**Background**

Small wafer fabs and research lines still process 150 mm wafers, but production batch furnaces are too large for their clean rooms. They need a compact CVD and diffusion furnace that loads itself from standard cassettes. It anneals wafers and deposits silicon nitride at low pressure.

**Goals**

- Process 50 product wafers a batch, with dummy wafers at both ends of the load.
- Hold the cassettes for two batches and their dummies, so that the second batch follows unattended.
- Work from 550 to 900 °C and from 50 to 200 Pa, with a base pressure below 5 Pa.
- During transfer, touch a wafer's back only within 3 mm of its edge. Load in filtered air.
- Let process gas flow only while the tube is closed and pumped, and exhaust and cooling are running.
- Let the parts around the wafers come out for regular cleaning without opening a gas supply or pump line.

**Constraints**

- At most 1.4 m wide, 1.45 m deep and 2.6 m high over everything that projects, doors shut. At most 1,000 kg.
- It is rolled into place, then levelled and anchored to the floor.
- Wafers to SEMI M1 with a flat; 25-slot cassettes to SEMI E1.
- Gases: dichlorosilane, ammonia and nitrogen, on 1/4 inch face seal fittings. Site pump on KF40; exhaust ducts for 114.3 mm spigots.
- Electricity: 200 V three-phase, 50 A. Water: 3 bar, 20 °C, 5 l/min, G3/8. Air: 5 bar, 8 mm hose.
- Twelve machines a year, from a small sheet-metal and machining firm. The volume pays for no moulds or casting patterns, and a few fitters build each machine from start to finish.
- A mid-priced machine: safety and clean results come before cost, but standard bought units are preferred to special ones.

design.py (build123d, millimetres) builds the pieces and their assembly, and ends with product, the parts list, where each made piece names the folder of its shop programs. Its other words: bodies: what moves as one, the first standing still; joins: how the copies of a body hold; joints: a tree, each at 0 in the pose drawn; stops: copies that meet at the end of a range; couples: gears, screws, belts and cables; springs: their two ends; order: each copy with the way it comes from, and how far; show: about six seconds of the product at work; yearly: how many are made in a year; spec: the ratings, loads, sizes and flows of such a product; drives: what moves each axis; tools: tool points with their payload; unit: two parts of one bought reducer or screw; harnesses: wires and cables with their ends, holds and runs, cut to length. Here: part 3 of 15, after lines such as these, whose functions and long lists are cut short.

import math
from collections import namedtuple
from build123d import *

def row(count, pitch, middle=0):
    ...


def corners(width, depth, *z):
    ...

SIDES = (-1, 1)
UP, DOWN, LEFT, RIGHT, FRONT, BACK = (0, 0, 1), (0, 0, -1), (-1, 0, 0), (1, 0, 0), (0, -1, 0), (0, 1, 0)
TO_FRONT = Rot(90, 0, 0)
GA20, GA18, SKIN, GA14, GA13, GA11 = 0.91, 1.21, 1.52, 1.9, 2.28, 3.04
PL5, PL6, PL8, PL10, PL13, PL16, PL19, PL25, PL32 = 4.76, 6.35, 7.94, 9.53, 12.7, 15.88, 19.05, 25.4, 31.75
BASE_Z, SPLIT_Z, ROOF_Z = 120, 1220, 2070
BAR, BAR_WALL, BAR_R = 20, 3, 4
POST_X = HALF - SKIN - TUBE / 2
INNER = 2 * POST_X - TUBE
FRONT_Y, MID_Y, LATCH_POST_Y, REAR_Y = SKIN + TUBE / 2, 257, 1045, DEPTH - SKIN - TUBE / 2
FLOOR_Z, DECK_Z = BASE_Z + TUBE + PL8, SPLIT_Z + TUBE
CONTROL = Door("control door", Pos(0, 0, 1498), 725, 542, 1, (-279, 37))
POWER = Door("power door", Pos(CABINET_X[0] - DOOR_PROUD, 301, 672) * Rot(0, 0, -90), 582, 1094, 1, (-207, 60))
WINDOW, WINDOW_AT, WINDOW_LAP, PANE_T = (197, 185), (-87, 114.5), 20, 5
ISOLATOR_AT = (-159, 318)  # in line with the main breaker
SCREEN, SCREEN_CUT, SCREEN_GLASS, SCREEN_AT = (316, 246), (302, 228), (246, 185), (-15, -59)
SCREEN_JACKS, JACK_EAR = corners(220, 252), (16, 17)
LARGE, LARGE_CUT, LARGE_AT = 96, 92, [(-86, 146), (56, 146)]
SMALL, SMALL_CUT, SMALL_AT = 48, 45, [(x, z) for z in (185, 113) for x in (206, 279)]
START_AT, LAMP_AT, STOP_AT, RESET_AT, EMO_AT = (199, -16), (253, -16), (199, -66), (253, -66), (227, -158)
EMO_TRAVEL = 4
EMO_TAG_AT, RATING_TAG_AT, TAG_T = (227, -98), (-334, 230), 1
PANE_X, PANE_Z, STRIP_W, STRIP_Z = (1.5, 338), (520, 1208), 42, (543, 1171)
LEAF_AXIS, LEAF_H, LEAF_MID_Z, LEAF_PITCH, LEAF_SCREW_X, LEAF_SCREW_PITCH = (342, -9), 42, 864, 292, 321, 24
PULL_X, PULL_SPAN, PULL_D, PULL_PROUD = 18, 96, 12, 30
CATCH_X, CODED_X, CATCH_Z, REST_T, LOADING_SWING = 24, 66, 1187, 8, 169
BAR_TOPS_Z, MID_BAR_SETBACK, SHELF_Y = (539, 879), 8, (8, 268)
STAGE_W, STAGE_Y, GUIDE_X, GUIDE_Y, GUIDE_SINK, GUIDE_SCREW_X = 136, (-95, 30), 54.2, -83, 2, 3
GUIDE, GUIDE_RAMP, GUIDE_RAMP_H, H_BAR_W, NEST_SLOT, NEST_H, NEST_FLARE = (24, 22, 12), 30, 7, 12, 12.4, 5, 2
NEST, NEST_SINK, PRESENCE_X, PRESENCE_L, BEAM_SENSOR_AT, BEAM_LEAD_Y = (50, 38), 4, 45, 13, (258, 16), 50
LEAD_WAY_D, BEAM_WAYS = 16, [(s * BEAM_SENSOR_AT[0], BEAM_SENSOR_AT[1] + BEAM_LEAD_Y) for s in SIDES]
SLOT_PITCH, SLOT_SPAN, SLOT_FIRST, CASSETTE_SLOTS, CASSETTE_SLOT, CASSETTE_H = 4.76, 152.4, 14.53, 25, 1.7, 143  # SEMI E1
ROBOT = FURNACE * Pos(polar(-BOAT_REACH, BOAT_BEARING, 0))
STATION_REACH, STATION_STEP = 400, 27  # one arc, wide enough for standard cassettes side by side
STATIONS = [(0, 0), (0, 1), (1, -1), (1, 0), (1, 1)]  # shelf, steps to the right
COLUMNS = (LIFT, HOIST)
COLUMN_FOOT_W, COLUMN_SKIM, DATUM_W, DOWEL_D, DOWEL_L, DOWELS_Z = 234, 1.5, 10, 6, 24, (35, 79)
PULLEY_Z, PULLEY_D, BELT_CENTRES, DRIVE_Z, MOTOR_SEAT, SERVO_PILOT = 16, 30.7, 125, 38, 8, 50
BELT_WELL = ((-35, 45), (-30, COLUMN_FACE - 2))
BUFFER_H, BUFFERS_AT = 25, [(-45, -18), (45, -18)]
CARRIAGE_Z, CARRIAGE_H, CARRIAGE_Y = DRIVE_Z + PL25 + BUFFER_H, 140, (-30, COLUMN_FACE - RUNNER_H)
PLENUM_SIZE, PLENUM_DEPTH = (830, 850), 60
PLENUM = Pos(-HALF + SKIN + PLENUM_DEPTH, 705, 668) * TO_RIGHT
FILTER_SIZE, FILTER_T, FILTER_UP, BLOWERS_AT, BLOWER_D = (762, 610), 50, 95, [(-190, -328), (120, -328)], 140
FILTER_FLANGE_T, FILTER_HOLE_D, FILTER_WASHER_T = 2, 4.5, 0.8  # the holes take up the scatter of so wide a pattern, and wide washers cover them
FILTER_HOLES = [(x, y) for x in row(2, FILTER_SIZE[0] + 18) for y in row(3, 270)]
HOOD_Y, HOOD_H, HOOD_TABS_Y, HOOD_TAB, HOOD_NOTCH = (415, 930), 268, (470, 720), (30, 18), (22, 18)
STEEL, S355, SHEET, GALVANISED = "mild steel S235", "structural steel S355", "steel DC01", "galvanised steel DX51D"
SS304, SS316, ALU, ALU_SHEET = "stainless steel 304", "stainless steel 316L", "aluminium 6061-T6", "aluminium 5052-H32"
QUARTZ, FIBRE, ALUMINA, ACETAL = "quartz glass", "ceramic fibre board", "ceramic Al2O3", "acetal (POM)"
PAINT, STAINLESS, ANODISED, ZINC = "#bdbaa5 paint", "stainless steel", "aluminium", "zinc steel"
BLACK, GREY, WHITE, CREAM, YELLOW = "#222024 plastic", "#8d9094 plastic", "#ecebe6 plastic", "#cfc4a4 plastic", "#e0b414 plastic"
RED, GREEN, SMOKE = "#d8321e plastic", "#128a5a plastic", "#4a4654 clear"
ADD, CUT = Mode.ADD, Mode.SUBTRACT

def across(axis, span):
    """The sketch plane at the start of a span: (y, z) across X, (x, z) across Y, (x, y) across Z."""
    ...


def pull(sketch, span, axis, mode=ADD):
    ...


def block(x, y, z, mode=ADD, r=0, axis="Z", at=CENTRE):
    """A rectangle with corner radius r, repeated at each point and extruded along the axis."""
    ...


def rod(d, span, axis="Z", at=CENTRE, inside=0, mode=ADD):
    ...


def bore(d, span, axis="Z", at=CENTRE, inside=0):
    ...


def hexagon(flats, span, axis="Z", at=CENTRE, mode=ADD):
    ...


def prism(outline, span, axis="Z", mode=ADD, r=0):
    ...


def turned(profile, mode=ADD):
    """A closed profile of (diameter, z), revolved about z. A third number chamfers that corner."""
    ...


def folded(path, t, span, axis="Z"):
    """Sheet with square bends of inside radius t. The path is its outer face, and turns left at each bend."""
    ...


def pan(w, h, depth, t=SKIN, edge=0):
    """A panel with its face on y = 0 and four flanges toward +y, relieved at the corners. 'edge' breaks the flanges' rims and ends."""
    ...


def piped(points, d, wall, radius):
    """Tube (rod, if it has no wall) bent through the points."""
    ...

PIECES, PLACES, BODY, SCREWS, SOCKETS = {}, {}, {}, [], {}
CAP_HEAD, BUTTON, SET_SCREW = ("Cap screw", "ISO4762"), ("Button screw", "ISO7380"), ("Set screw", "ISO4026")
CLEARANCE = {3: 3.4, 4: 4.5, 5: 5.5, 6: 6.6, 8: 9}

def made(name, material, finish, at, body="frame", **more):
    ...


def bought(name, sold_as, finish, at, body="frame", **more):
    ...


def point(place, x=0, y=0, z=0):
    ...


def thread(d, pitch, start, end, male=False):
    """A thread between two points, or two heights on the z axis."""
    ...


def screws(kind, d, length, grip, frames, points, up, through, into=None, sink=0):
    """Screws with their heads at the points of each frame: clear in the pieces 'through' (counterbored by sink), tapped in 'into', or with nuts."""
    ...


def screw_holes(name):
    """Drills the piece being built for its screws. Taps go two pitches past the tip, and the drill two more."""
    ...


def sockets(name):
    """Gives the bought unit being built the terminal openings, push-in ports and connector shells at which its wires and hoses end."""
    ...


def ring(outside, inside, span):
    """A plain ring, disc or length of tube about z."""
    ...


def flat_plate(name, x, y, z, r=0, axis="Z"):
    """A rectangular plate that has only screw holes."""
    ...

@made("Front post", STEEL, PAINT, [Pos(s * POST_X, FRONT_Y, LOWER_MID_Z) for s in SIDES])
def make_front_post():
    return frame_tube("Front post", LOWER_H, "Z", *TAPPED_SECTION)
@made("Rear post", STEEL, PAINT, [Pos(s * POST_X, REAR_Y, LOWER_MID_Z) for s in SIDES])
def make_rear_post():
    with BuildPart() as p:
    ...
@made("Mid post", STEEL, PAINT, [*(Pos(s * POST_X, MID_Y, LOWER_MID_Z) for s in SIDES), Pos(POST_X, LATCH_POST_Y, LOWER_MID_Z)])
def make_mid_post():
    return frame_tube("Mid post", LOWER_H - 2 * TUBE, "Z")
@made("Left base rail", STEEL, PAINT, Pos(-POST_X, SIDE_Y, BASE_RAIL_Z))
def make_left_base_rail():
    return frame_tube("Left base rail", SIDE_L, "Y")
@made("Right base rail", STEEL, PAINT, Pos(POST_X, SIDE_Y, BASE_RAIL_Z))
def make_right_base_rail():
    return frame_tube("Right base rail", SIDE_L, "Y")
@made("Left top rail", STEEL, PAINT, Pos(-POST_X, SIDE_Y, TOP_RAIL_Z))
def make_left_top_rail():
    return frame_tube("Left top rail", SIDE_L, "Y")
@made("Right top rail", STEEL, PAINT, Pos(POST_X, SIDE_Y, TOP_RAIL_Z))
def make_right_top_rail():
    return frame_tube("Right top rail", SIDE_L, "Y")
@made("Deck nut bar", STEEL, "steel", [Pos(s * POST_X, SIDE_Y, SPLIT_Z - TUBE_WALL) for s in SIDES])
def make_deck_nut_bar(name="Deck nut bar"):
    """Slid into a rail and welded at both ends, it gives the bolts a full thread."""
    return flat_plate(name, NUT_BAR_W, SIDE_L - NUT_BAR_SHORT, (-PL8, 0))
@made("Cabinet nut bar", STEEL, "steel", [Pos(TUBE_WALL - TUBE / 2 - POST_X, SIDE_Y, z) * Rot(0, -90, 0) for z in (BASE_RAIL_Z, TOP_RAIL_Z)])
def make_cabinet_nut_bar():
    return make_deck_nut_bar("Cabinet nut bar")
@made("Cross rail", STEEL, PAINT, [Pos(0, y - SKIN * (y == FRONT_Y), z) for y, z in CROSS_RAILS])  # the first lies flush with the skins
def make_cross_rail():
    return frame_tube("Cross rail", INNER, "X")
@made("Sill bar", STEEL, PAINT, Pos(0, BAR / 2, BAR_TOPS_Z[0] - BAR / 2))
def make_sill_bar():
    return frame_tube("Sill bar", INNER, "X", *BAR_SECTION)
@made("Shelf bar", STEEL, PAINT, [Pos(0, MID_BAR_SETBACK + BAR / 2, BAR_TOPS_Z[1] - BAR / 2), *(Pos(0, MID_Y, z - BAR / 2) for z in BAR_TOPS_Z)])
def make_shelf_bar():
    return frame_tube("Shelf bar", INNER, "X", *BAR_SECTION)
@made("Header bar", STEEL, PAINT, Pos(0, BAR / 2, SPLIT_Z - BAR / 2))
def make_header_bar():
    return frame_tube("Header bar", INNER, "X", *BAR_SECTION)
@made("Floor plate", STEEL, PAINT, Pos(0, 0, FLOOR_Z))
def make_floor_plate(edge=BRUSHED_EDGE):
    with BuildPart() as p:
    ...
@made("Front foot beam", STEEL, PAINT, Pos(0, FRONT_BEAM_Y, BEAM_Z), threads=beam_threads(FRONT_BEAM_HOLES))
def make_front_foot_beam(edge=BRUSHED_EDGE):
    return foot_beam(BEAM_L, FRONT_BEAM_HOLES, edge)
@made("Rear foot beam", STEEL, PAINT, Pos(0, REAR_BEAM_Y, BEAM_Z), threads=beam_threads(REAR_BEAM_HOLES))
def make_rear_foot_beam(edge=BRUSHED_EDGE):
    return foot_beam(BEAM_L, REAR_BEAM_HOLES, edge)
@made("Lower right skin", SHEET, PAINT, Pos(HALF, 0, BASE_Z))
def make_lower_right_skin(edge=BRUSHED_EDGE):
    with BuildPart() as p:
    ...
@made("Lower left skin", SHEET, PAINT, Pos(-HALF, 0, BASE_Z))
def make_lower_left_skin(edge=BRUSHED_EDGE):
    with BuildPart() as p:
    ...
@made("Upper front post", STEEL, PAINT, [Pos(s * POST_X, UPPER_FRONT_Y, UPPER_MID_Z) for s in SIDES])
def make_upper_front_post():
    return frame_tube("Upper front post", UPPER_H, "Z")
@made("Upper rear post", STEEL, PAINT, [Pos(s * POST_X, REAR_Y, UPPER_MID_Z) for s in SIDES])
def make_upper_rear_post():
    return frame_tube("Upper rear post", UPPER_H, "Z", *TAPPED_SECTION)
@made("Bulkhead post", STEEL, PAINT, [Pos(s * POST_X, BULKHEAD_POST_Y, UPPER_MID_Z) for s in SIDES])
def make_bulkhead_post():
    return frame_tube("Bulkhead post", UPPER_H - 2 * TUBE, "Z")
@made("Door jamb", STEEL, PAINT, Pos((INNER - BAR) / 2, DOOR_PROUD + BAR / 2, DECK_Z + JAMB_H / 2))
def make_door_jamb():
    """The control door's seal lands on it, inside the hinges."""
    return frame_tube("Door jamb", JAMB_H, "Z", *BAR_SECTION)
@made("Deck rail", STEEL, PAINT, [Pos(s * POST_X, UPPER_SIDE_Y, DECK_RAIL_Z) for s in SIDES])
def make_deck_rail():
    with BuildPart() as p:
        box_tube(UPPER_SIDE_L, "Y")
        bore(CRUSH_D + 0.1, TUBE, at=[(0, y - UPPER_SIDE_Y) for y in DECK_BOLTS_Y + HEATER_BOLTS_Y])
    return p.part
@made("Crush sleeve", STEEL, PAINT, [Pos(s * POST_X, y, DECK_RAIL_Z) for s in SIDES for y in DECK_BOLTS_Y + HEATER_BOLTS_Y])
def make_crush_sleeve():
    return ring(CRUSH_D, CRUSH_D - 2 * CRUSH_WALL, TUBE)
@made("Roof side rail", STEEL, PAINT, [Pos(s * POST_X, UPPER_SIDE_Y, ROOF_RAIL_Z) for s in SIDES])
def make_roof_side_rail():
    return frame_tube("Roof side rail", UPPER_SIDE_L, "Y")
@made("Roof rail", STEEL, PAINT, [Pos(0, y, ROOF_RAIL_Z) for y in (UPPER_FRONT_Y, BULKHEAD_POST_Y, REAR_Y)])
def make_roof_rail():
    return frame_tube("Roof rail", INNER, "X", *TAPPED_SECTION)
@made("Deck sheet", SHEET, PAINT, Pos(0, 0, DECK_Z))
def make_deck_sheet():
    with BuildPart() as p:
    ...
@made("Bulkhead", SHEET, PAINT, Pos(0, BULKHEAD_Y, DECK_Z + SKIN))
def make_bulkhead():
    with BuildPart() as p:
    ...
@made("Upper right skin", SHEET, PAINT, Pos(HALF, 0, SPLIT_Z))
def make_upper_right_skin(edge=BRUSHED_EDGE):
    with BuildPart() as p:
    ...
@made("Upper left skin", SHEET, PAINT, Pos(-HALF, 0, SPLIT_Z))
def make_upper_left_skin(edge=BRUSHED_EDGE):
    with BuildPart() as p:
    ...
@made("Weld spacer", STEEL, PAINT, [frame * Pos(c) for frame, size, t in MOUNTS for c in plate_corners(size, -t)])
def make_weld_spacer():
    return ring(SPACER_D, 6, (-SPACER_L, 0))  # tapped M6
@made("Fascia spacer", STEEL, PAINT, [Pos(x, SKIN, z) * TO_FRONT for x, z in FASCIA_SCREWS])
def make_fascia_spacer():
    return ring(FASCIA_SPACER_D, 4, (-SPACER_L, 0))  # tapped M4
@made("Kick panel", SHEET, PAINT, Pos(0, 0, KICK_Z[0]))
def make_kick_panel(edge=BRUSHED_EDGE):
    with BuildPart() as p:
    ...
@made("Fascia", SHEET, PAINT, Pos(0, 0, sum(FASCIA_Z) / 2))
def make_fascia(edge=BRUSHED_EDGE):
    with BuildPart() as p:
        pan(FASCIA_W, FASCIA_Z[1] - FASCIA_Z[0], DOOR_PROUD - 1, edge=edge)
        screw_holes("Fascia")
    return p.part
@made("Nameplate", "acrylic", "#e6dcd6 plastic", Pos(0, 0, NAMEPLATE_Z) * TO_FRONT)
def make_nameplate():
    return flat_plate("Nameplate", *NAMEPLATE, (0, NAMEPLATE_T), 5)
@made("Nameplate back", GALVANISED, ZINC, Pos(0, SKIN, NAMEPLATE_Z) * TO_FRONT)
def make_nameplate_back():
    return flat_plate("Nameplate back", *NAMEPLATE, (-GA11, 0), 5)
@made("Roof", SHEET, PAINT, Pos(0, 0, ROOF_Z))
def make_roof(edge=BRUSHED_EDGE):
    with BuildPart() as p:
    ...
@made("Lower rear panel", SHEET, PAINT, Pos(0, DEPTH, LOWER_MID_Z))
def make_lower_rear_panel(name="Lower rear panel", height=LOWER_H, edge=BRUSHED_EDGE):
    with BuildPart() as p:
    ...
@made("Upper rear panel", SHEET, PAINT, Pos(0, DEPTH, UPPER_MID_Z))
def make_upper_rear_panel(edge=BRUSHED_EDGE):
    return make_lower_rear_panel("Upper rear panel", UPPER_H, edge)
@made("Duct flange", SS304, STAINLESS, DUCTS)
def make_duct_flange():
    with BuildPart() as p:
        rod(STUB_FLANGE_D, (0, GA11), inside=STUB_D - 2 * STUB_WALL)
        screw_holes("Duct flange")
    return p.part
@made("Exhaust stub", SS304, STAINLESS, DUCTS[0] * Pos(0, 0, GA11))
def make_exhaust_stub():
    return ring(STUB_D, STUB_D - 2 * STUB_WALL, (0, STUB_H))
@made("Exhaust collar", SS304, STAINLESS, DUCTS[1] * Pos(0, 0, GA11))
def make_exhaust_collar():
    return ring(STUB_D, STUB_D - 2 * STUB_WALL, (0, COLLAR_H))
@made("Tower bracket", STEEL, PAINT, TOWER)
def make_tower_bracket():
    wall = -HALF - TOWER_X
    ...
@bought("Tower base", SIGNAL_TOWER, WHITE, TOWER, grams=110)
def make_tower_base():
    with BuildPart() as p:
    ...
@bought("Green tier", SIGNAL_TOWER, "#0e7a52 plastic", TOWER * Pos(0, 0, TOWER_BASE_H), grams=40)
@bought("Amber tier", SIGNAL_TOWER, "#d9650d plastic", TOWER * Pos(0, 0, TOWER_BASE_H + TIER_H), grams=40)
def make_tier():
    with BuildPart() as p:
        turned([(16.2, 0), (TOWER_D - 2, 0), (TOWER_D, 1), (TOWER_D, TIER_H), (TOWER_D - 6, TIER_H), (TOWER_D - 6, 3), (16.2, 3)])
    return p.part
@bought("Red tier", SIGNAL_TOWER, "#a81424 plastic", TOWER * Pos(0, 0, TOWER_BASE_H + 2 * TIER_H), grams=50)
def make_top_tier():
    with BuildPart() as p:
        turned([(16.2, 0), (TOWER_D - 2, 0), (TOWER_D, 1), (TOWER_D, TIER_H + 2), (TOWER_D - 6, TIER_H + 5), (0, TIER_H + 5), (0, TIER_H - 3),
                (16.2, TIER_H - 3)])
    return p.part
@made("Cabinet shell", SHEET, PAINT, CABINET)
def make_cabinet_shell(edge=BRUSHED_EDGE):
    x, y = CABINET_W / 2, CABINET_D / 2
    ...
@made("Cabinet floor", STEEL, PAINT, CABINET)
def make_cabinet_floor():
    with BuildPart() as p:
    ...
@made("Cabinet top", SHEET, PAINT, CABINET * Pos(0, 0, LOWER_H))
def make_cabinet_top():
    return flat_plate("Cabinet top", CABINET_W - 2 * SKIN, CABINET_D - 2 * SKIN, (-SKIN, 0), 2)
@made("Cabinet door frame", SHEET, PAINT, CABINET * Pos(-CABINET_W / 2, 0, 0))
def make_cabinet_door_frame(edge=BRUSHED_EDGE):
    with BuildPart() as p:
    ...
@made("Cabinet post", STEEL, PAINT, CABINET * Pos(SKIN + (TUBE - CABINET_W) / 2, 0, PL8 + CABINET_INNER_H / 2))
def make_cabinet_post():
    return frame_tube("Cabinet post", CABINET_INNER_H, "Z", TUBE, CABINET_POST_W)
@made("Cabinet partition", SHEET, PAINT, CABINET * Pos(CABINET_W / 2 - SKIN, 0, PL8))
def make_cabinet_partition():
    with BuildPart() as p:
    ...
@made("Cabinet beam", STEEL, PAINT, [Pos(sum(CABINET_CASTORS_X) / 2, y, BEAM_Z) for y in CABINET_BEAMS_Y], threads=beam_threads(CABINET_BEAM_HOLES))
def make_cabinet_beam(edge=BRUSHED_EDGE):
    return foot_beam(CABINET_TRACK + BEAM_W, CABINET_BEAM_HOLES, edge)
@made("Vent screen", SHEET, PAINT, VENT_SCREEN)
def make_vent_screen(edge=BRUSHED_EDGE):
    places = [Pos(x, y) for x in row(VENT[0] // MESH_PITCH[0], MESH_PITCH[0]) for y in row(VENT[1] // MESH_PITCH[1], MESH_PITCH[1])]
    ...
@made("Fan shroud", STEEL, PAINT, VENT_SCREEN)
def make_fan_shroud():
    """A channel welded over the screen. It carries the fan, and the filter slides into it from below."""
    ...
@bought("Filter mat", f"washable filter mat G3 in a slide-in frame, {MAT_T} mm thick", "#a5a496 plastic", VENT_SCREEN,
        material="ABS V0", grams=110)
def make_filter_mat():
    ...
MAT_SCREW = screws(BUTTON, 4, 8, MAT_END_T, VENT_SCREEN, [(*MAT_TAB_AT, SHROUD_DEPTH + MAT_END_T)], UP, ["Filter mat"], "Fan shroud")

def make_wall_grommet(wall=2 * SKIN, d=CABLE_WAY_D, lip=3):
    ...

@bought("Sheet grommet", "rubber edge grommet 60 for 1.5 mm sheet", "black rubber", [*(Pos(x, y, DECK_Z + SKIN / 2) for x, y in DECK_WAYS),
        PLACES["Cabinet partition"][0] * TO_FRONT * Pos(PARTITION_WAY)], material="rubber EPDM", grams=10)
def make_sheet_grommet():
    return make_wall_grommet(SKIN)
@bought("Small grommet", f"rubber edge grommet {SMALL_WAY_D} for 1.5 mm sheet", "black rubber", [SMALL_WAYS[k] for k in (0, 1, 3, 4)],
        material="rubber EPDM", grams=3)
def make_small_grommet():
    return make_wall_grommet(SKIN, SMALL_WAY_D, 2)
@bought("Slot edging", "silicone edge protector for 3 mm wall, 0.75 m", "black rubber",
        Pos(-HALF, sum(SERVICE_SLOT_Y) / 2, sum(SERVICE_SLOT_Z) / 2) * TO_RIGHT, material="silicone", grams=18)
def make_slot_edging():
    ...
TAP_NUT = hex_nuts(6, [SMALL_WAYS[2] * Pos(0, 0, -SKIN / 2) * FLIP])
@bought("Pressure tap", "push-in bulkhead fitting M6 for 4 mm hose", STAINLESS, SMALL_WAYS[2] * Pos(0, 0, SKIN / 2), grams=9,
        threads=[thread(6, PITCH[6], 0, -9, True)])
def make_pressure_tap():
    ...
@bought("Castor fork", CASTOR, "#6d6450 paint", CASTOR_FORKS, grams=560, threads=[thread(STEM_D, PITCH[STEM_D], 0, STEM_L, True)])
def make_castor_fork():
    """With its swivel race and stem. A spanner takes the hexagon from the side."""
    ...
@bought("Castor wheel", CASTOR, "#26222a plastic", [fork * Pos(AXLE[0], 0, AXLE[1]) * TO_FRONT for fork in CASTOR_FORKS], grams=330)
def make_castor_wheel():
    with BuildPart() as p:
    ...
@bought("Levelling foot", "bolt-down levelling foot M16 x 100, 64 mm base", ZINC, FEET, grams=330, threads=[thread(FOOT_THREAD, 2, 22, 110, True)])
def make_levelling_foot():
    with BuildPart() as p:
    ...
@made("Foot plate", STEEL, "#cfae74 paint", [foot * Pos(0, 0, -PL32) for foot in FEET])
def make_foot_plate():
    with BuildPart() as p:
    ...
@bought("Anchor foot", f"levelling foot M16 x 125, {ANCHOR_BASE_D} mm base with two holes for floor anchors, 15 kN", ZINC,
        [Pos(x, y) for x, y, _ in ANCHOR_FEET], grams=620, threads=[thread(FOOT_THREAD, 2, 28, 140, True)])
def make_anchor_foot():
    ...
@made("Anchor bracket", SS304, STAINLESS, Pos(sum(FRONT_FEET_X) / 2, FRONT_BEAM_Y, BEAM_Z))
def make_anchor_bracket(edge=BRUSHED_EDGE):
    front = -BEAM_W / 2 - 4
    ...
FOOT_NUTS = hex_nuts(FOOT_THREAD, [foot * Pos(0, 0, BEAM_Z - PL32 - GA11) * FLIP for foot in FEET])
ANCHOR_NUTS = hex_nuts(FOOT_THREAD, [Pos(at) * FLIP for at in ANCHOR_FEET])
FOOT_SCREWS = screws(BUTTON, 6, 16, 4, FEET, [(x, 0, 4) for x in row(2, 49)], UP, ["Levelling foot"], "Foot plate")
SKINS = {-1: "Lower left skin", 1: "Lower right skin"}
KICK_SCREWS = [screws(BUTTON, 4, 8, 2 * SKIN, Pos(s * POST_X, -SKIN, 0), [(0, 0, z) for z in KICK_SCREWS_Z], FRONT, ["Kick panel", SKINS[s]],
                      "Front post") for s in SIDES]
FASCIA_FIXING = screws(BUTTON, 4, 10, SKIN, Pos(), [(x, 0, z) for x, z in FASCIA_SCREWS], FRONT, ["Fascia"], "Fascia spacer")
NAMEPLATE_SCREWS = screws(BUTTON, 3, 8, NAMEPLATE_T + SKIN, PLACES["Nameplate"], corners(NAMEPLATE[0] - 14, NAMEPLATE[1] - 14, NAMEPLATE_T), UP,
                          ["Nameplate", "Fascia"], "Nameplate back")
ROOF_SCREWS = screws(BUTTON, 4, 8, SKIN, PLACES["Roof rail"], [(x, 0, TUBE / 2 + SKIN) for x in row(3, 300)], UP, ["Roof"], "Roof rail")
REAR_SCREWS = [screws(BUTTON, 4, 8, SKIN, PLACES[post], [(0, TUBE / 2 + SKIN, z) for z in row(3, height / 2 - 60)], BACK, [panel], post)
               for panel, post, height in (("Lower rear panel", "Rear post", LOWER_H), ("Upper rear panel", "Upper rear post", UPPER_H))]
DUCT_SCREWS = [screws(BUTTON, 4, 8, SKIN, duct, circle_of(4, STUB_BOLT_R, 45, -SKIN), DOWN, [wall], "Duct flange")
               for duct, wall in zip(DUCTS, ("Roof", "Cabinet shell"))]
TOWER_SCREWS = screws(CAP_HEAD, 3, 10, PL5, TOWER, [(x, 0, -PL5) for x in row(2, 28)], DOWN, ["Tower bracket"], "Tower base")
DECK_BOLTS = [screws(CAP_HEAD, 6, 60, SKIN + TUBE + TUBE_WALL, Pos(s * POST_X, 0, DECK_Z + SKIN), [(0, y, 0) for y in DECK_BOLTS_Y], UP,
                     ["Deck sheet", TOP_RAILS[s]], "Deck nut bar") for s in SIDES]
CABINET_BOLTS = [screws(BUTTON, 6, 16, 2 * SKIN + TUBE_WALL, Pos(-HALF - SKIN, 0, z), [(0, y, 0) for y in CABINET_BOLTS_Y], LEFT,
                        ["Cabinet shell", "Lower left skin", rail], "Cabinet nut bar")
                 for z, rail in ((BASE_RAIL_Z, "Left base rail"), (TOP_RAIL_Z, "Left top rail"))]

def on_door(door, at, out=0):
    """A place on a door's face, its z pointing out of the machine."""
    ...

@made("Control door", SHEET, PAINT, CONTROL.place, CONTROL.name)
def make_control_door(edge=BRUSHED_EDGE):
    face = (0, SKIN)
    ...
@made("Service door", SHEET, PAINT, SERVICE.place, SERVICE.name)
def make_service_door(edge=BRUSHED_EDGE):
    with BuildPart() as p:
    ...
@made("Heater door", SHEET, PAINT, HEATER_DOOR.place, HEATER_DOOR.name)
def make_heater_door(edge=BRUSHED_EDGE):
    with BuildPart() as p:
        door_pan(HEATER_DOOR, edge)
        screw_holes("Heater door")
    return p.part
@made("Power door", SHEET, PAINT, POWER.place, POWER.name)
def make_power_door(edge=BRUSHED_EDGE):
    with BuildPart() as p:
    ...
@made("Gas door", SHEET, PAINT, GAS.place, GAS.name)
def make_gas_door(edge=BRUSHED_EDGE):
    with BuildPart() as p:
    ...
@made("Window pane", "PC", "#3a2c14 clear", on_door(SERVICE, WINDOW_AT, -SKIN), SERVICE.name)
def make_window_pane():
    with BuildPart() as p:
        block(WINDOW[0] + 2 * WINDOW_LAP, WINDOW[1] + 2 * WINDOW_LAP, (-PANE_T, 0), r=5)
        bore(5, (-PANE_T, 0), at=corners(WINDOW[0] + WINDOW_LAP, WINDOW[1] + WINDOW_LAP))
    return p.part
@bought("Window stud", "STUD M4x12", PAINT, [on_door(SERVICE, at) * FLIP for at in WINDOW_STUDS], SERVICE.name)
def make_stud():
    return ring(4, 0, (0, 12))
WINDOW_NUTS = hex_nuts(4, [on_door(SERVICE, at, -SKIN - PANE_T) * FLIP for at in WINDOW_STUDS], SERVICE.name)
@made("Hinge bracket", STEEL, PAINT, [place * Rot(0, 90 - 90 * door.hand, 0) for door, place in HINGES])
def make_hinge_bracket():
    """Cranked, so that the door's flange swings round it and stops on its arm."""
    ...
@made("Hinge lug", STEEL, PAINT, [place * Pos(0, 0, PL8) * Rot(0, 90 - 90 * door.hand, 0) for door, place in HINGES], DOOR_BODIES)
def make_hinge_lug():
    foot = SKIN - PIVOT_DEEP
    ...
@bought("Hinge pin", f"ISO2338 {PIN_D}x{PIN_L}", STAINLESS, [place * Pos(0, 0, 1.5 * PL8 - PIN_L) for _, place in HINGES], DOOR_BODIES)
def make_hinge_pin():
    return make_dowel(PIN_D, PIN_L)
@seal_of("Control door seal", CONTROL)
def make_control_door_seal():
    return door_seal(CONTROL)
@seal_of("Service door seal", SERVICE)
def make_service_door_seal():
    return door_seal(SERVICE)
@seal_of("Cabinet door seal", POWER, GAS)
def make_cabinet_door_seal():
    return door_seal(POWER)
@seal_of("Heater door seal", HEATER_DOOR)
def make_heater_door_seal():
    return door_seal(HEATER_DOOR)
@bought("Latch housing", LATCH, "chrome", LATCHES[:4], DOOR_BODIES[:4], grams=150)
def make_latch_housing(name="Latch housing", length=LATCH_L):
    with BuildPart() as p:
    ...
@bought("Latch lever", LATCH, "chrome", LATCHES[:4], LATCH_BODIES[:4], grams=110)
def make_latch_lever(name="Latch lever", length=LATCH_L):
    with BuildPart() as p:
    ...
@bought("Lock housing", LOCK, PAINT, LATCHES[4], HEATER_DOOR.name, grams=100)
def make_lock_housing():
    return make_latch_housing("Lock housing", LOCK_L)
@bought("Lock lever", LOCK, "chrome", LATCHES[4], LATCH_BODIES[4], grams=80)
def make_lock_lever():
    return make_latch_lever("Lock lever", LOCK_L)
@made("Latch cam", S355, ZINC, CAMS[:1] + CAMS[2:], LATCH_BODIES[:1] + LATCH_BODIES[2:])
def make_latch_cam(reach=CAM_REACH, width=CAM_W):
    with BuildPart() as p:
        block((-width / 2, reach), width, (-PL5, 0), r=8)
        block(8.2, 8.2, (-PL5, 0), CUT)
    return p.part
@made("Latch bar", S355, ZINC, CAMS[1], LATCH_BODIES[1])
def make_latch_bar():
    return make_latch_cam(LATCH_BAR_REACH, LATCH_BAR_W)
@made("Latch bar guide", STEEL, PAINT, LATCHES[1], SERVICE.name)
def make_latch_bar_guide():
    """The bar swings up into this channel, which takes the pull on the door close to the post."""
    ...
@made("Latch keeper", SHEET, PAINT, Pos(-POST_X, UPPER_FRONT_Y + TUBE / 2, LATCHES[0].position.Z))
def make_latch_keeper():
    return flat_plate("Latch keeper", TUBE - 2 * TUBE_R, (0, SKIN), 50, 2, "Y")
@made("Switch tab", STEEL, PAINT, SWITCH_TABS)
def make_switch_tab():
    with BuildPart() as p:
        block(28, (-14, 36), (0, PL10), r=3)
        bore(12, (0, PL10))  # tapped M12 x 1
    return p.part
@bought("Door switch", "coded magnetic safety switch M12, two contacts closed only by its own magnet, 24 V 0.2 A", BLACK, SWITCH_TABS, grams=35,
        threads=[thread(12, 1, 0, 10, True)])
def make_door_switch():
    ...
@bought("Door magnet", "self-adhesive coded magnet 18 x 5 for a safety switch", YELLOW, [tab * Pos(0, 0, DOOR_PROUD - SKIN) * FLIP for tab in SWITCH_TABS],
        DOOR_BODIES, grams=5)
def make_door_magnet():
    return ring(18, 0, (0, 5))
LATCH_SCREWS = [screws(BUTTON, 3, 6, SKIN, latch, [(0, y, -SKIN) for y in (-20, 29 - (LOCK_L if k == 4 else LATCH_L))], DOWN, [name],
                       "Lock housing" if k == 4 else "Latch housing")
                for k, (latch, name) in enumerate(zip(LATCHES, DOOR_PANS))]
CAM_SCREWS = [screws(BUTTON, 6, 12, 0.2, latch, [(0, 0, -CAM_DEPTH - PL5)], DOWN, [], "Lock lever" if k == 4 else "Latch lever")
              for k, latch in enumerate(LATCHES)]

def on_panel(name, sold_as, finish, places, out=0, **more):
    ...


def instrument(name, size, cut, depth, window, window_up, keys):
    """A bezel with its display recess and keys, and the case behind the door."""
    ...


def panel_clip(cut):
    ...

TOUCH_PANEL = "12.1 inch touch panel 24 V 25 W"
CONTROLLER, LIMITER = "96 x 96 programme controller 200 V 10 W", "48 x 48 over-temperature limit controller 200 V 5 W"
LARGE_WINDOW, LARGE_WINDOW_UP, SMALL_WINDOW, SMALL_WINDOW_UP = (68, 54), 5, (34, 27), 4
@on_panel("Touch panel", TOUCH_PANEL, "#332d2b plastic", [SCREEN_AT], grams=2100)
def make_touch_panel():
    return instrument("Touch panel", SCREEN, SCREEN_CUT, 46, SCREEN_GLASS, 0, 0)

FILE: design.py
@on_panel("Touch glass", TOUCH_PANEL, "#84766a plastic", [SCREEN_AT], 5, grams=200)
def make_touch_glass():
    return flat_plate("Touch glass", *SCREEN_GLASS, (0, 0.6))


@on_panel("Touch panel clip", TOUCH_PANEL, ZINC, [SCREEN_AT], -SKIN, grams=120)
def make_touch_panel_clip():
    """A frame that latches on the case; the jack screws in its ears bear on the back of the door."""
    with BuildPart() as p:
        add(panel_clip(SCREEN_CUT))
        block(*JACK_EAR, (-10, -4), r=2, at=SCREEN_JACKS)
        screw_holes("Touch panel clip")
    return p.part


SCREEN_SCREWS = screws(CAP_HEAD, 4, 12, 2, PLACES["Touch panel clip"], [(*at, -12) for at in SCREEN_JACKS], DOWN, [], "Touch panel clip")


@on_panel("Controller", CONTROLLER, BLACK, LARGE_AT, grams=380)
def make_controller():
    return instrument("Controller", (LARGE, LARGE), (LARGE_CUT, LARGE_CUT), 65, LARGE_WINDOW, LARGE_WINDOW_UP, 4)


@on_panel("Controller display", CONTROLLER, "#8c8072 plastic", [(x, z + LARGE_WINDOW_UP) for x, z in LARGE_AT], 5, grams=10)
def make_controller_display():
    return flat_plate("Controller display", *LARGE_WINDOW, (0, 0.6))


@on_panel("Controller clip", CONTROLLER, WHITE, LARGE_AT, -SKIN, grams=20)
def make_controller_clip():
    return panel_clip((LARGE_CUT, LARGE_CUT))


@on_panel("Limiter", LIMITER, BLACK, SMALL_AT, grams=120)
def make_limiter():
    return instrument("Limiter", (SMALL, SMALL), (SMALL_CUT, SMALL_CUT), 60, SMALL_WINDOW, SMALL_WINDOW_UP, 4)


@on_panel("Limiter display", LIMITER, "#70645a plastic", [(x, z + SMALL_WINDOW_UP) for x, z in SMALL_AT], 5, grams=3)
def make_limiter_display():
    return flat_plate("Limiter display", *SMALL_WINDOW, (0, 0.6))


@on_panel("Limiter clip", LIMITER, WHITE, SMALL_AT, -SKIN, grams=8)
def make_limiter_clip():
    return panel_clip((SMALL_CUT, SMALL_CUT))


PUSH_BUTTON, EMO, LAMP = "22 mm illuminated push button 24 V", "22 mm emergency stop, 40 mm mushroom, 2 NC, with guard", "16 mm pilot lamp 24 V"
M22, M16 = [thread(22, 1, 0, -40, True)], [thread(16, 1, 0, -30, True)]


@on_panel("Button body", PUSH_BUTTON, "chrome", [START_AT, STOP_AT, RESET_AT], grams=45, threads=M22)
def make_button_body():
    with BuildPart() as p:
        turned([(0, -40), (22, -40), (22, 0), (30, 0), (30, 6), (27, 9), (23, 9), (23, 4), (0, 4)])
        sockets("Button body")
    return p.part


@on_panel("Start button", PUSH_BUTTON, GREEN, [START_AT], 4, grams=4)
@on_panel("Stop button", PUSH_BUTTON, "#b0323c plastic", [STOP_AT], 4, grams=4)
@on_panel("Reset button", PUSH_BUTTON, WHITE, [RESET_AT], 4, grams=4)
def make_button_cap():
    with BuildPart() as p:
        rod(22.8, (0, 8))
        fillet(p.edges().sort_by(Axis.Z)[-1], 2)
    return p.part


@on_panel("Pilot lamp", LAMP, "#2f6a48 plastic", [LAMP_AT], grams=12, threads=M16)
def make_pilot_lamp():
    with BuildPart() as p:
        rod(19, (0, 8))
        fillet(p.edges().sort_by(Axis.Z)[-1], 4)
        rod(16, (-30, 0))
        sockets("Pilot lamp")
    return p.part


@on_panel("Stop guard", EMO, YELLOW, [EMO_AT], grams=90, threads=M22)
def make_stop_guard():
    with BuildPart() as p:
        turned([(0, -40), (22, -40), (22, 0), (76, 0), (90, 30), (90, 33), (84, 33), (71, 4), (30, 4), (30, 14), (16.2, 14), (16.2, EMO_TRAVEL + 2),
                (20.2, EMO_TRAVEL + 2), (20.2, 0), (0, 0)])
        block(100, 14, (22, 33), CUT)  # finger notches
        sockets("Stop guard")
    return p.part


@bought("Stop mushroom", EMO, "#ee3a14 plastic", on_door(CONTROL, EMO_AT, EMO_TRAVEL), "emergency stop", grams=15)
def make_stop_mushroom():
    with BuildPart() as p:
        rod(42, (16, 28))
        fillet(p.edges().sort_by(Axis.Z)[-1], 6)
        rod(16, (0, 16))
        rod(20, (0, 2))
    return p.part


ISOLATOR, ISOLATOR_SHAFT = "lockable door-coupling handle for the main breaker", 8


@bought("Isolator knob", ISOLATOR, RED, on_door(POWER, ISOLATOR_AT), POWER.name, grams=70, threads=[thread(22, 1, 0, -14, True)])
def make_isolator_knob():
    jaw = ISOLATOR_SHAFT / 2 + 0.25
    half = [(jaw, -22), (jaw, -44), (8, -50)]
    with BuildPart() as p:
        block(66, 66, (0, 6), r=5)
        rod(50, (6, 16))
        block(12, 56, (16, 32), r=4)
        rod(22, (-14, 0))
        rod(19, (-50, -14))
        prism(half + [(-y, z) for y, z in half[::-1]], 20, "X", CUT)  # a flared fork, open along the door's swing, takes the breaker's pointed shaft
    return p.part


@bought("Isolator", ISOLATOR, GREY, on_door(POWER, ISOLATOR_AT, -SKIN), POWER.name, grams=13, threads=[thread(22, 1, 0, -15)])
def make_isolator():
    with BuildPart() as p:
        rod(44, (-3, 0))
        hexagon(32, (-15, -3))
        bore(22, (-15, 0))
    return p.part


@on_panel("Button nut", "ring nut M22 x 1", BLACK, [START_AT, STOP_AT, RESET_AT, EMO_AT], -SKIN, grams=3, threads=[thread(22, 1, 0, -6)])
def make_button_nut():
    return ring(29, 22, (-6, 0))


@on_panel("Lamp nut", "ring nut M16 x 1", BLACK, [LAMP_AT], -SKIN, grams=2, threads=[thread(16, 1, 0, -5)])
def make_lamp_nut():
    return ring(21, 16, (-5, 0))


@made("Controller tag", "acrylic", WHITE, [on_door(CONTROL, (x, z + LARGE / 2 + 11)) for x, z in LARGE_AT], CONTROL.name)
def make_controller_tag():
    return flat_plate("Controller tag", 58, 12, (0, TAG_T), 1)


@made("Limiter tag", "acrylic", WHITE, [on_door(CONTROL, (x, z + SMALL / 2 + 10)) for x, z in SMALL_AT], CONTROL.name)
def make_limiter_tag():
    return flat_plate("Limiter tag", 42, 10, (0, TAG_T), 1)


@made("Stop tag", "acrylic", "#b5483c plastic", on_door(CONTROL, EMO_TAG_AT), CONTROL.name)
def make_stop_tag():
    return flat_plate("Stop tag", 50, 16, (0, TAG_T), 1)


@made("Rating tag", "acrylic", WHITE, on_door(CONTROL, RATING_TAG_AT), CONTROL.name)
def make_rating_tag():
    return flat_plate("Rating tag", 30, 48, (0, TAG_T), 1)


# ================================================================ Loading doors
PANES = {-1: "Left pane", 1: "Right pane"}
PANE_BODIES = ["left loading door", "right loading door"]
LEAVES = [Pos(s * LEAF_AXIS[0], LEAF_AXIS[1], z) * Rot(0, 90 - 90 * s, 0) for s in SIDES for z in row(3, LEAF_PITCH, LEAF_MID_Z)]
LEAF_HINGE = "acetal butt hinge 60 x 42 with stainless pin"


@made("Right pane", "PVC", SMOKE, Pos(0, 0, LEAF_MID_Z), PANE_BODIES[1])
def make_right_pane(side=1):
    with BuildPart() as p:
        block(tuple(side * x for x in PANE_X), (-PANE_T, 0), PANE_Z, r=3, axis="Y", at=[(0, -LEAF_MID_Z)])
        screw_holes(PANES[side])
    return p.part


@made("Left pane", "PVC", SMOKE, Pos(0, 0, LEAF_MID_Z), PANE_BODIES[0])
def make_left_pane():
    return make_right_pane(-1)


@made("Meeting strip", "PVC", SMOKE, Pos(0, 0, STRIP_Z[0]), PANE_BODIES[1])
def make_meeting_strip():
    """Solvent-cemented behind the right pane: it stiffens the free edge and narrows the gap between the doors."""
    with BuildPart() as p:
        block((0, STRIP_W), (0, PANE_T), (0, STRIP_Z[1] - STRIP_Z[0]), r=3, axis="Y")
        screw_holes("Meeting strip")
    return p.part


@bought("Frame leaf", LEAF_HINGE, CREAM, LEAVES, grams=14)
def make_frame_leaf():
    with BuildPart() as p:
        block((0, 28), (1, -LEAF_AXIS[1]), LEAF_H, r=4, axis="Y")
        rod(10, LEAF_H)
        block((-6, 5.5), 11, LEAF_H / 2, CUT)
        rod(4, LEAF_H)
        screw_holes("Frame leaf")
    return p.part


@bought("Door leaf", LEAF_HINGE, CREAM, LEAVES, PANE_BODIES, grams=9)
def make_door_leaf():
    thick = (-1, -LEAF_AXIS[1] - PANE_T)
    with BuildPart() as p:
        block((-33, -5.5), thick, LEAF_H, r=4, axis="Y")
        block((-10, 0), thick, LEAF_H / 2 - 0.2)
        rod(10, LEAF_H / 2 - 0.2)
        bore(4.1, LEAF_H)
        screw_holes("Door leaf")  # its threads are brass inserts
    return p.part


PULLS = [Pos(s * PULL_X, -PANE_T, LEAF_MID_Z) * TO_FRONT for s in SIDES]


@bought("Pull handle", "bow handle, 96 centres, M4", "#e8dccb plastic", PULLS, PANE_BODIES, grams=30)
def make_pull_handle():
    y = PULL_SPAN / 2
    with BuildPart() as p:
        piped([(0, -y, 0), (0, -y, PULL_PROUD), (0, y, PULL_PROUD), (0, y, 0)], PULL_D, 0, 22)
        screw_holes("Pull handle")
    return p.part

@made("Door rest", ACETAL, "#a9a898 plastic", Pos(0, -SKIN, PANE_Z[0] - 0.3))
def make_door_rest():
    return flat_plate("Door rest", 72, (-REST_T, 0), (-14, 0), 2, "Y")


HEADER_Z = SPLIT_Z - BAR


@bought("Magnet catch", "magnetic catch 30 N", GREY, [Pos(s * CATCH_X, BAR / 2, HEADER_Z) for s in SIDES], grams=18)
def make_magnet_catch():
    return flat_plate("Magnet catch", 36, (GA11 - BAR / 2, BAR / 2), (-14, 0), 1)


@made("Catch strike", "stainless steel 430", STAINLESS, [Pos(s * CATCH_X, 0, CATCH_Z) for s in SIDES], PANE_BODIES)
def make_catch_strike():
    return flat_plate("Catch strike", 26, (0, GA11), (-13, 12), 2, "Y")


@bought("Coded switch", "coded magnetic safety switch 24 V", BLACK, [Pos(s * CODED_X, BAR / 2, HEADER_Z) for s in SIDES], grams=30)
def make_coded_switch():
    return flat_plate("Coded switch", 44, (3 - BAR / 2, BAR / 2), (-14, 0), 1)


@bought("Coded magnet", "coded magnet for a safety switch", "#d8c010 plastic", [Pos(s * CODED_X, -PANE_T, CATCH_Z) * TO_FRONT for s in SIDES],
        PANE_BODIES, grams=15)
def make_coded_magnet():
    return flat_plate("Coded magnet", 44, 23, (0, 6), 2)  # its threads are brass inserts


LEAF_SCREWS = [screws(BUTTON, 4, 16, 8 + SKIN, Pos(s * POST_X, -8, 0),
                      [(0, 0, z + dz) for z in row(3, LEAF_PITCH, LEAF_MID_Z) for dz in row(2, LEAF_SCREW_PITCH)],
                      FRONT, ["Frame leaf", SKINS[s]], "Front post") for s in SIDES]
PANE_SCREWS = [screws(BUTTON, 4, 10, PANE_T, Pos(s * LEAF_SCREW_X, 0, 0),
                      [(0, 0, z + dz) for z in row(3, LEAF_PITCH, LEAF_MID_Z) for dz in row(2, LEAF_SCREW_PITCH)],
                      BACK, [PANES[s]], "Door leaf") for s in SIDES]
PULL_SCREWS = [screws(BUTTON, 4, 16, len(sheets) * PANE_T, handle, [(0, y, -len(sheets) * PANE_T) for y in row(2, PULL_SPAN)], DOWN, sheets, "Pull handle")
               for handle, sheets in zip(PULLS, (["Left pane"], ["Meeting strip", "Right pane"]))]
STRIKE_SCREWS = [screws(BUTTON, 3, 8, PANE_T, strike, [(x, -PANE_T, -7) for x in row(2, 14)], FRONT, [PANES[s]], "Catch strike")
                 for s, strike in zip(SIDES, PLACES["Catch strike"])]
MAGNET_SCREWS = [screws(BUTTON, 3, 8, PANE_T, magnet, [(x, 0, -PANE_T) for x in row(2, 30)], DOWN, [PANES[s]], "Coded magnet")
                 for s, magnet in zip(SIDES, PLACES["Coded magnet"])]
HEADER_SCREWS = [screws(CAP_HEAD, 3, 25, 14, PLACES[name], [(x, 0, -14) for x in row(2, 26)], DOWN, [name], "Header bar")
                 for name in ("Magnet catch", "Coded switch")]
REST_SCREWS = screws(BUTTON, 3, 8, SKIN, PLACES["Door rest"], [(x, SKIN, -9) for x in row(2, 50)], BACK, ["Kick panel"], "Door rest")


# ================================================================ Cassette stations
SHELVES = [Pos(0, 0, z) for z in BAR_TOPS_Z]
STAGES = [ROBOT * Rot(0, 0, step * STATION_STEP) * Pos(0, -STATION_REACH, BAR_TOPS_Z[shelf] + GA11 + PL19) for shelf, step in STATIONS]


@made("Shelf", SS304, "#4a4a50 paint", SHELVES)
def make_shelf():
    with BuildPart() as p:
        block(INNER - 4, SHELF_Y, (0, GA11), r=3)
        bore(LEAD_WAY_D, (0, GA11), at=BEAM_WAYS + [tuple(point(stage, PRESENCE_X)[:2]) for stage in STAGES[2:]])  # for the sensors' leads
        for x in row(2, SHELF_SCREW_SPAN):
            bore(CLEARANCE[3], (0, GA11), at=[(x, y) for y in SHELF_SCREWS_Y])
        bore(3, (0, GA11), at=[tuple(point(stage, *at)[:2]) for stage in STAGES[2:] for at in STAGE_HOLES])  # tapped M3
    return p.part


@bought("Shelf grommet", f"rubber edge grommet {LEAD_WAY_D} for 3 mm sheet", "black rubber", [SHELVES[0] * Pos(*at, GA11 / 2) for at in BEAM_WAYS],
        material="rubber EPDM", grams=2)
def make_shelf_grommet():
    return make_wall_grommet(GA11, LEAD_WAY_D, 2)


@made("Stage", ALU, ANODISED, STAGES)
def make_stage():
    with BuildPart() as p:
        block(STAGE_W, STAGE_Y, (-PL19, 0), r=4)
        block(STAGE_W, (STAGE_Y[0], GUIDE_Y + GUIDE[1] / 2), (-GUIDE_SINK, 0), CUT)  # the guides butt on this step
        block(NEST[0] + 0.2, NEST[1] + 0.2, (-NEST_SINK, 0), CUT, r=4)
        bore(8, (-PL19, 0), at=[(PRESENCE_X, 0)])  # tapped M8 x 1
        bore(19, (-PL19, -PRESENCE_L - 0.5), at=[(PRESENCE_X, 0)])
        screw_holes("Stage")
    return p.part


@made("Cassette guide", ACETAL, WHITE, [stage * Pos(s * GUIDE_X, GUIDE_Y) * Rot(0, 0, 90 - 90 * s) for stage in STAGES for s in SIDES])
def make_cassette_guide():
    x, top, ramp = GUIDE[0] / 2, GUIDE[2], GUIDE_RAMP_H
    with BuildPart() as p:
        prism([(-x, -GUIDE_SINK), (x, -GUIDE_SINK), (x, top), (ramp * math.tan(math.radians(GUIDE_RAMP)) - x, top), (-x, top - ramp)],
              GUIDE[1], "Y")
        screw_holes("Cassette guide")
    return p.part


@made("Bar nest", ACETAL, WHITE, STAGES)
def make_bar_nest():
    """Takes the cassette's H-bar (SEMI E1)."""
    flank = NEST_SLOT / 2
    half = [(flank, 0), (flank, NEST_H - NEST_FLARE), (flank + NEST_FLARE, NEST_H)]
    with BuildPart() as p:
        block(*NEST, (-NEST_SINK, NEST_H), r=4)
        prism(half + [(-y, z) for y, z in half[::-1]], NEST[0], "X", CUT)
        screw_holes("Bar nest")
    return p.part


@bought("Cassette", "25-slot cassette for 150 mm wafers, SEMI E1", "#b4aab4 plastic", STAGES, material="PP", grams=260)
def make_cassette():
    outside, inside = [(42, -85), (42, -71), (81, -32), (81, 52)], [(69, 52), (69, -27), (36, -60), (36, -85)]
    with BuildPart() as p:
        for s in SIDES:
            prism([(s * x, y) for x, y in outside + inside], (0, CASSETTE_H))
        prism(outside + [(-x, y) for x, y in outside[::-1]], (CASSETTE_H - 5, CASSETTE_H))
        block(2 * inside[0][0], H_BAR_W, (0, 6))
        with BuildSketch(*[Plane.XY.offset(SLOT_FIRST - CASSETTE_SLOT / 2 + k * SLOT_PITCH) for k in range(CASSETTE_SLOTS)]):
            with Locations((0, SLOT_SPAN / 2)):
                SlotCenterToCenter(SLOT_SPAN, SLOT_SPAN, rotation=90)
        extrude(amount=CASSETTE_SLOT, mode=CUT)
    return p.part


@bought("Cassette sensor", "capacitive proximity switch M8 x 1, short, 24 V", STAINLESS, [stage * Pos(PRESENCE_X, 0, -0.5) for stage in STAGES], grams=8,
        threads=[thread(8, 1, 0, -PRESENCE_L, True)])
def make_cassette_sensor():
    with BuildPart() as p:
        rod(8, (-PRESENCE_L, 0))
        hexagon(11, (-PRESENCE_L - 5, -PRESENCE_L))
    return p.part


@bought("Beam sensor", "through-beam sensor head 24 V on adhesive mount", GREEN,
        [SHELVES[0] * Pos(s * BEAM_SENSOR_AT[0], BEAM_SENSOR_AT[1], GA11) for s in SIDES], grams=15)
def make_beam_sensor():
    with BuildPart() as p:
        block(28, 14, (0, 5), r=2)
        block(16, 12, (5, 30), r=2)
        rod(6, 18, "X", [(0, 24)])
        sockets("Beam sensor")
    return p.part


SHELF_SCREW_SPAN, SHELF_SCREWS_Y = 400, (MID_BAR_SETBACK + 6, MID_Y - 4)
GUIDE_HOLES, GUIDE_SEAT, NEST_HOLES, NEST_SEAT = [(s * (GUIDE_X + GUIDE_SCREW_X), GUIDE_Y) for s in SIDES], 7.5, [(0, y) for y in row(2, 27)], 1.5
STAGE_HOLES = [GUIDE_HOLES[1], NEST_HOLES[1]]  # these two screws go on into the shelf
SHELF_SCREWS = [screws(BUTTON, 3, 8, GA11, SHELVES[shelf], [(x, y, GA11) for x in row(2, SHELF_SCREW_SPAN) for y in ys], UP, [], bar)
                for shelf, ys, bar in ((0, SHELF_SCREWS_Y[:1], "Sill bar"), (0, SHELF_SCREWS_Y[1:], "Shelf bar"), (1, SHELF_SCREWS_Y, "Shelf bar"))]
STAGE_SCREWS = [
    screws(CAP_HEAD, 3, 16, GUIDE_SINK + GUIDE_SEAT, STAGES, [(*GUIDE_HOLES[0], GUIDE_SEAT)], UP, ["Cassette guide"], "Stage", GUIDE[2] - GUIDE_SEAT),
    screws(CAP_HEAD, 3, 30, PL19 + GUIDE_SEAT, STAGES, [(*GUIDE_HOLES[1], GUIDE_SEAT)], UP, ["Cassette guide", "Stage"], "Shelf", GUIDE[2] - GUIDE_SEAT),
    screws(CAP_HEAD, 3, 25, PL19 + NEST_SEAT, STAGES, [(*NEST_HOLES[1], NEST_SEAT)], UP, ["Bar nest", "Stage"], "Shelf", NEST_H - NEST_SEAT),
]
NEST_SCREWS = screws(CAP_HEAD, 3, 10, NEST_SINK + NEST_SEAT, STAGES, [(*NEST_HOLES[0], NEST_SEAT)], UP, ["Bar nest"], "Stage", NEST_H - NEST_SEAT)


# ================================================================ Clean air unit
@made("Plenum", SHEET, PAINT, PLENUM * TO_FRONT.inverse())
def make_plenum():
    with BuildPart() as p:
        pan(*PLENUM_SIZE, PLENUM_DEPTH, GA14)  # its corners are welded shut, so that no air passes the filter by
        block(FILTER_SIZE[0] - 32, (0, GA14), FILTER_SIZE[1] - 32, CUT, r=5, axis="Y", at=[(0, FILTER_UP)])
        bore(BLOWER_D + 1, (0, GA14), "Y", BLOWERS_AT)
        screw_holes("Plenum")
    return p.part

@bought("Air filter", "mini-pleat HEPA filter 762 x 610 x 50 with flange and gasket", "#55585a paint", PLENUM * Pos(0, FILTER_UP), grams=4200)
def make_air_filter():
    w, h = FILTER_SIZE
    with BuildPart() as p:
        block(w + 32, h, (0, FILTER_FLANGE_T))
        block(w, h, (FILTER_FLANGE_T, FILTER_T))
        block(6, h - 32, (8, FILTER_T), CUT, at=[(x, 0) for x in row(40, 18)])  # pleats
        bore(FILTER_HOLE_D, (0, FILTER_FLANGE_T), at=FILTER_HOLES)
    return p.part


@bought("Filter washer", "stainless washer 3.2 x 9 x 0.8, ISO 7093", STAINLESS, [PLACES["Air filter"][0] * Pos(*at, FILTER_FLANGE_T) for at in FILTER_HOLES],
        material=SS304, grams=0.35)
def make_filter_washer():
    return ring(9, 3.2, (0, FILTER_WASHER_T))


def fan_wheel(d, span, blades):
    """Hub and blades inside a fan's ring."""
    rod(0.4 * d, span)
    with BuildSketch(across("Z", span), mode=Mode.PRIVATE) as sketch:
        with PolarLocations(0.33 * d, blades):
            Rectangle(0.37 * d, 2, rotation=20)
    pull(sketch, span, "Z")


@bought("Blower", "guarded centrifugal fan module 133 mm, 24 V 30 W", BLACK, [PLENUM * Pos(at) for at in BLOWERS_AT], grams=750)
def make_blower():
    with BuildPart() as p:
        block(160, 160, (0, 3), r=8)
        bore(96, (0, 3))
        block(3, 100, (0, 3), at=[(x, 0) for x in row(9, 10)])  # finger guard
        block(24, (-80, -60), (3, 15), r=2, at=[(30, 0)])  # the lead's box
        rod(BLOWER_D, (-6, 0), inside=96)
        fan_wheel(133, (-48, -6), 7)
        rod(133, (-50, -48))
        screw_holes("Blower")
    return p.part


HOOD = Pos(PLENUM.position.X, 0, FLOOR_Z)


@made("Intake hood", SS304, STAINLESS, HOOD)
def make_intake_hood():
    """The blowers draw room air through the floor under it. The air crosses the bay once, takes the boat's heat along and keeps the bay above room pressure."""
    (front, rear), face, bend, (tab_w, tab_l) = HOOD_Y, FILTER_T, 2 * GA20, HOOD_TAB
    with BuildPart() as p:
        folded([(0, front), (face, front), (face, rear), (0, rear)], GA20, (3, HOOD_H - bend))
        folded([(face, 3), (face, HOOD_H), (0, HOOD_H)], GA20, (front + bend, rear - bend), "Y")
        for y in HOOD_TABS_Y:
            folded([(face - GA20, tab_l), (face - GA20, 0), (face + tab_l, 0)], GA20, tuple(row(2, tab_w, y)), "Y")
        block(2 * HOOD_NOTCH[0], (front, front + GA20), 2 * HOOD_NOTCH[1], CUT, r=6, axis="Y")  # it stands over the blowers' leads
        screw_holes("Intake hood")
    return p.part


@made("Intake apron", SHEET, PAINT, HOOD)
def make_intake_apron():
    """Closes the hood's back between floor and plenum."""
    with BuildPart() as p:
        block((-2 * GA14 - SKIN, -2 * GA14), HOOD_Y, (0, PLENUM.position.Z - PLENUM_SIZE[1] / 2 - FLOOR_Z), r=2, axis="X")
    return p.part


HOOD_SCREWS = screws(BUTTON, 4, 8, GA20, HOOD, [(FILTER_T + HOOD_TAB[1] / 2, y, GA20) for y in HOOD_TABS_Y], UP, ["Intake hood"], "Floor plate")
FILTER_SCREWS = screws(BUTTON, 3, 6, FILTER_FLANGE_T + FILTER_WASHER_T, PLACES["Filter washer"], [(0, 0, FILTER_WASHER_T)], UP, [], "Plenum")
BLOWER_SCREWS = screws(BUTTON, 3, 8, 3, PLACES["Blower"], corners(140, 140, 3), UP, ["Blower"], "Plenum")


# ================================================================ Ball screw columns of the boat lift and the robot
def head_z(column):
    return CARRIAGE_Z + CARRIAGE_H + column.stroke + BUFFER_H


BASES = [c.place for c in COLUMNS]
DRIVES = [base * Pos(0, 0, DRIVE_Z) for base in BASES]
HEADS = [c.place * Pos(0, 0, head_z(c)) for c in COLUMNS]
CARRIAGES = [base * Pos(0, 0, CARRIAGE_Z) for base in BASES]
MOTORS = [plate * Pos(BELT_CENTRES, 0, MOTOR_SEAT) for plate in DRIVES]
SLIDING, SPINNING, ROTORS = ([c.name + part for c in COLUMNS] for part in ("", " screw", " motor"))
COLUMN_TUBES, RAILS, BALL_SCREWS, ARMS = (["Lift " + part, "Robot " + part] for part in ("column", "rail", "ball screw", "arm"))
GUIDE_15, BALL_SCREW_SET = "linear guide size 15, clean-room grease", "ball screw 16 x 5 with flanged nut, ends machined"
SERVO = "AC servo motor 200 V 400 W, 60 mm flange, with brake and absolute encoder"


@made("Column foot", STEEL, "nickel", BASES)
def make_column_foot():
    with BuildPart() as p:
        block(COLUMN_FOOT_W, (-72, 85), (0, PL13), r=5)
        block(*BELT_WELL, (0, PL13), CUT, r=8)  # a new belt passes under the pulley here
        screw_holes("Column foot")
    return p.part
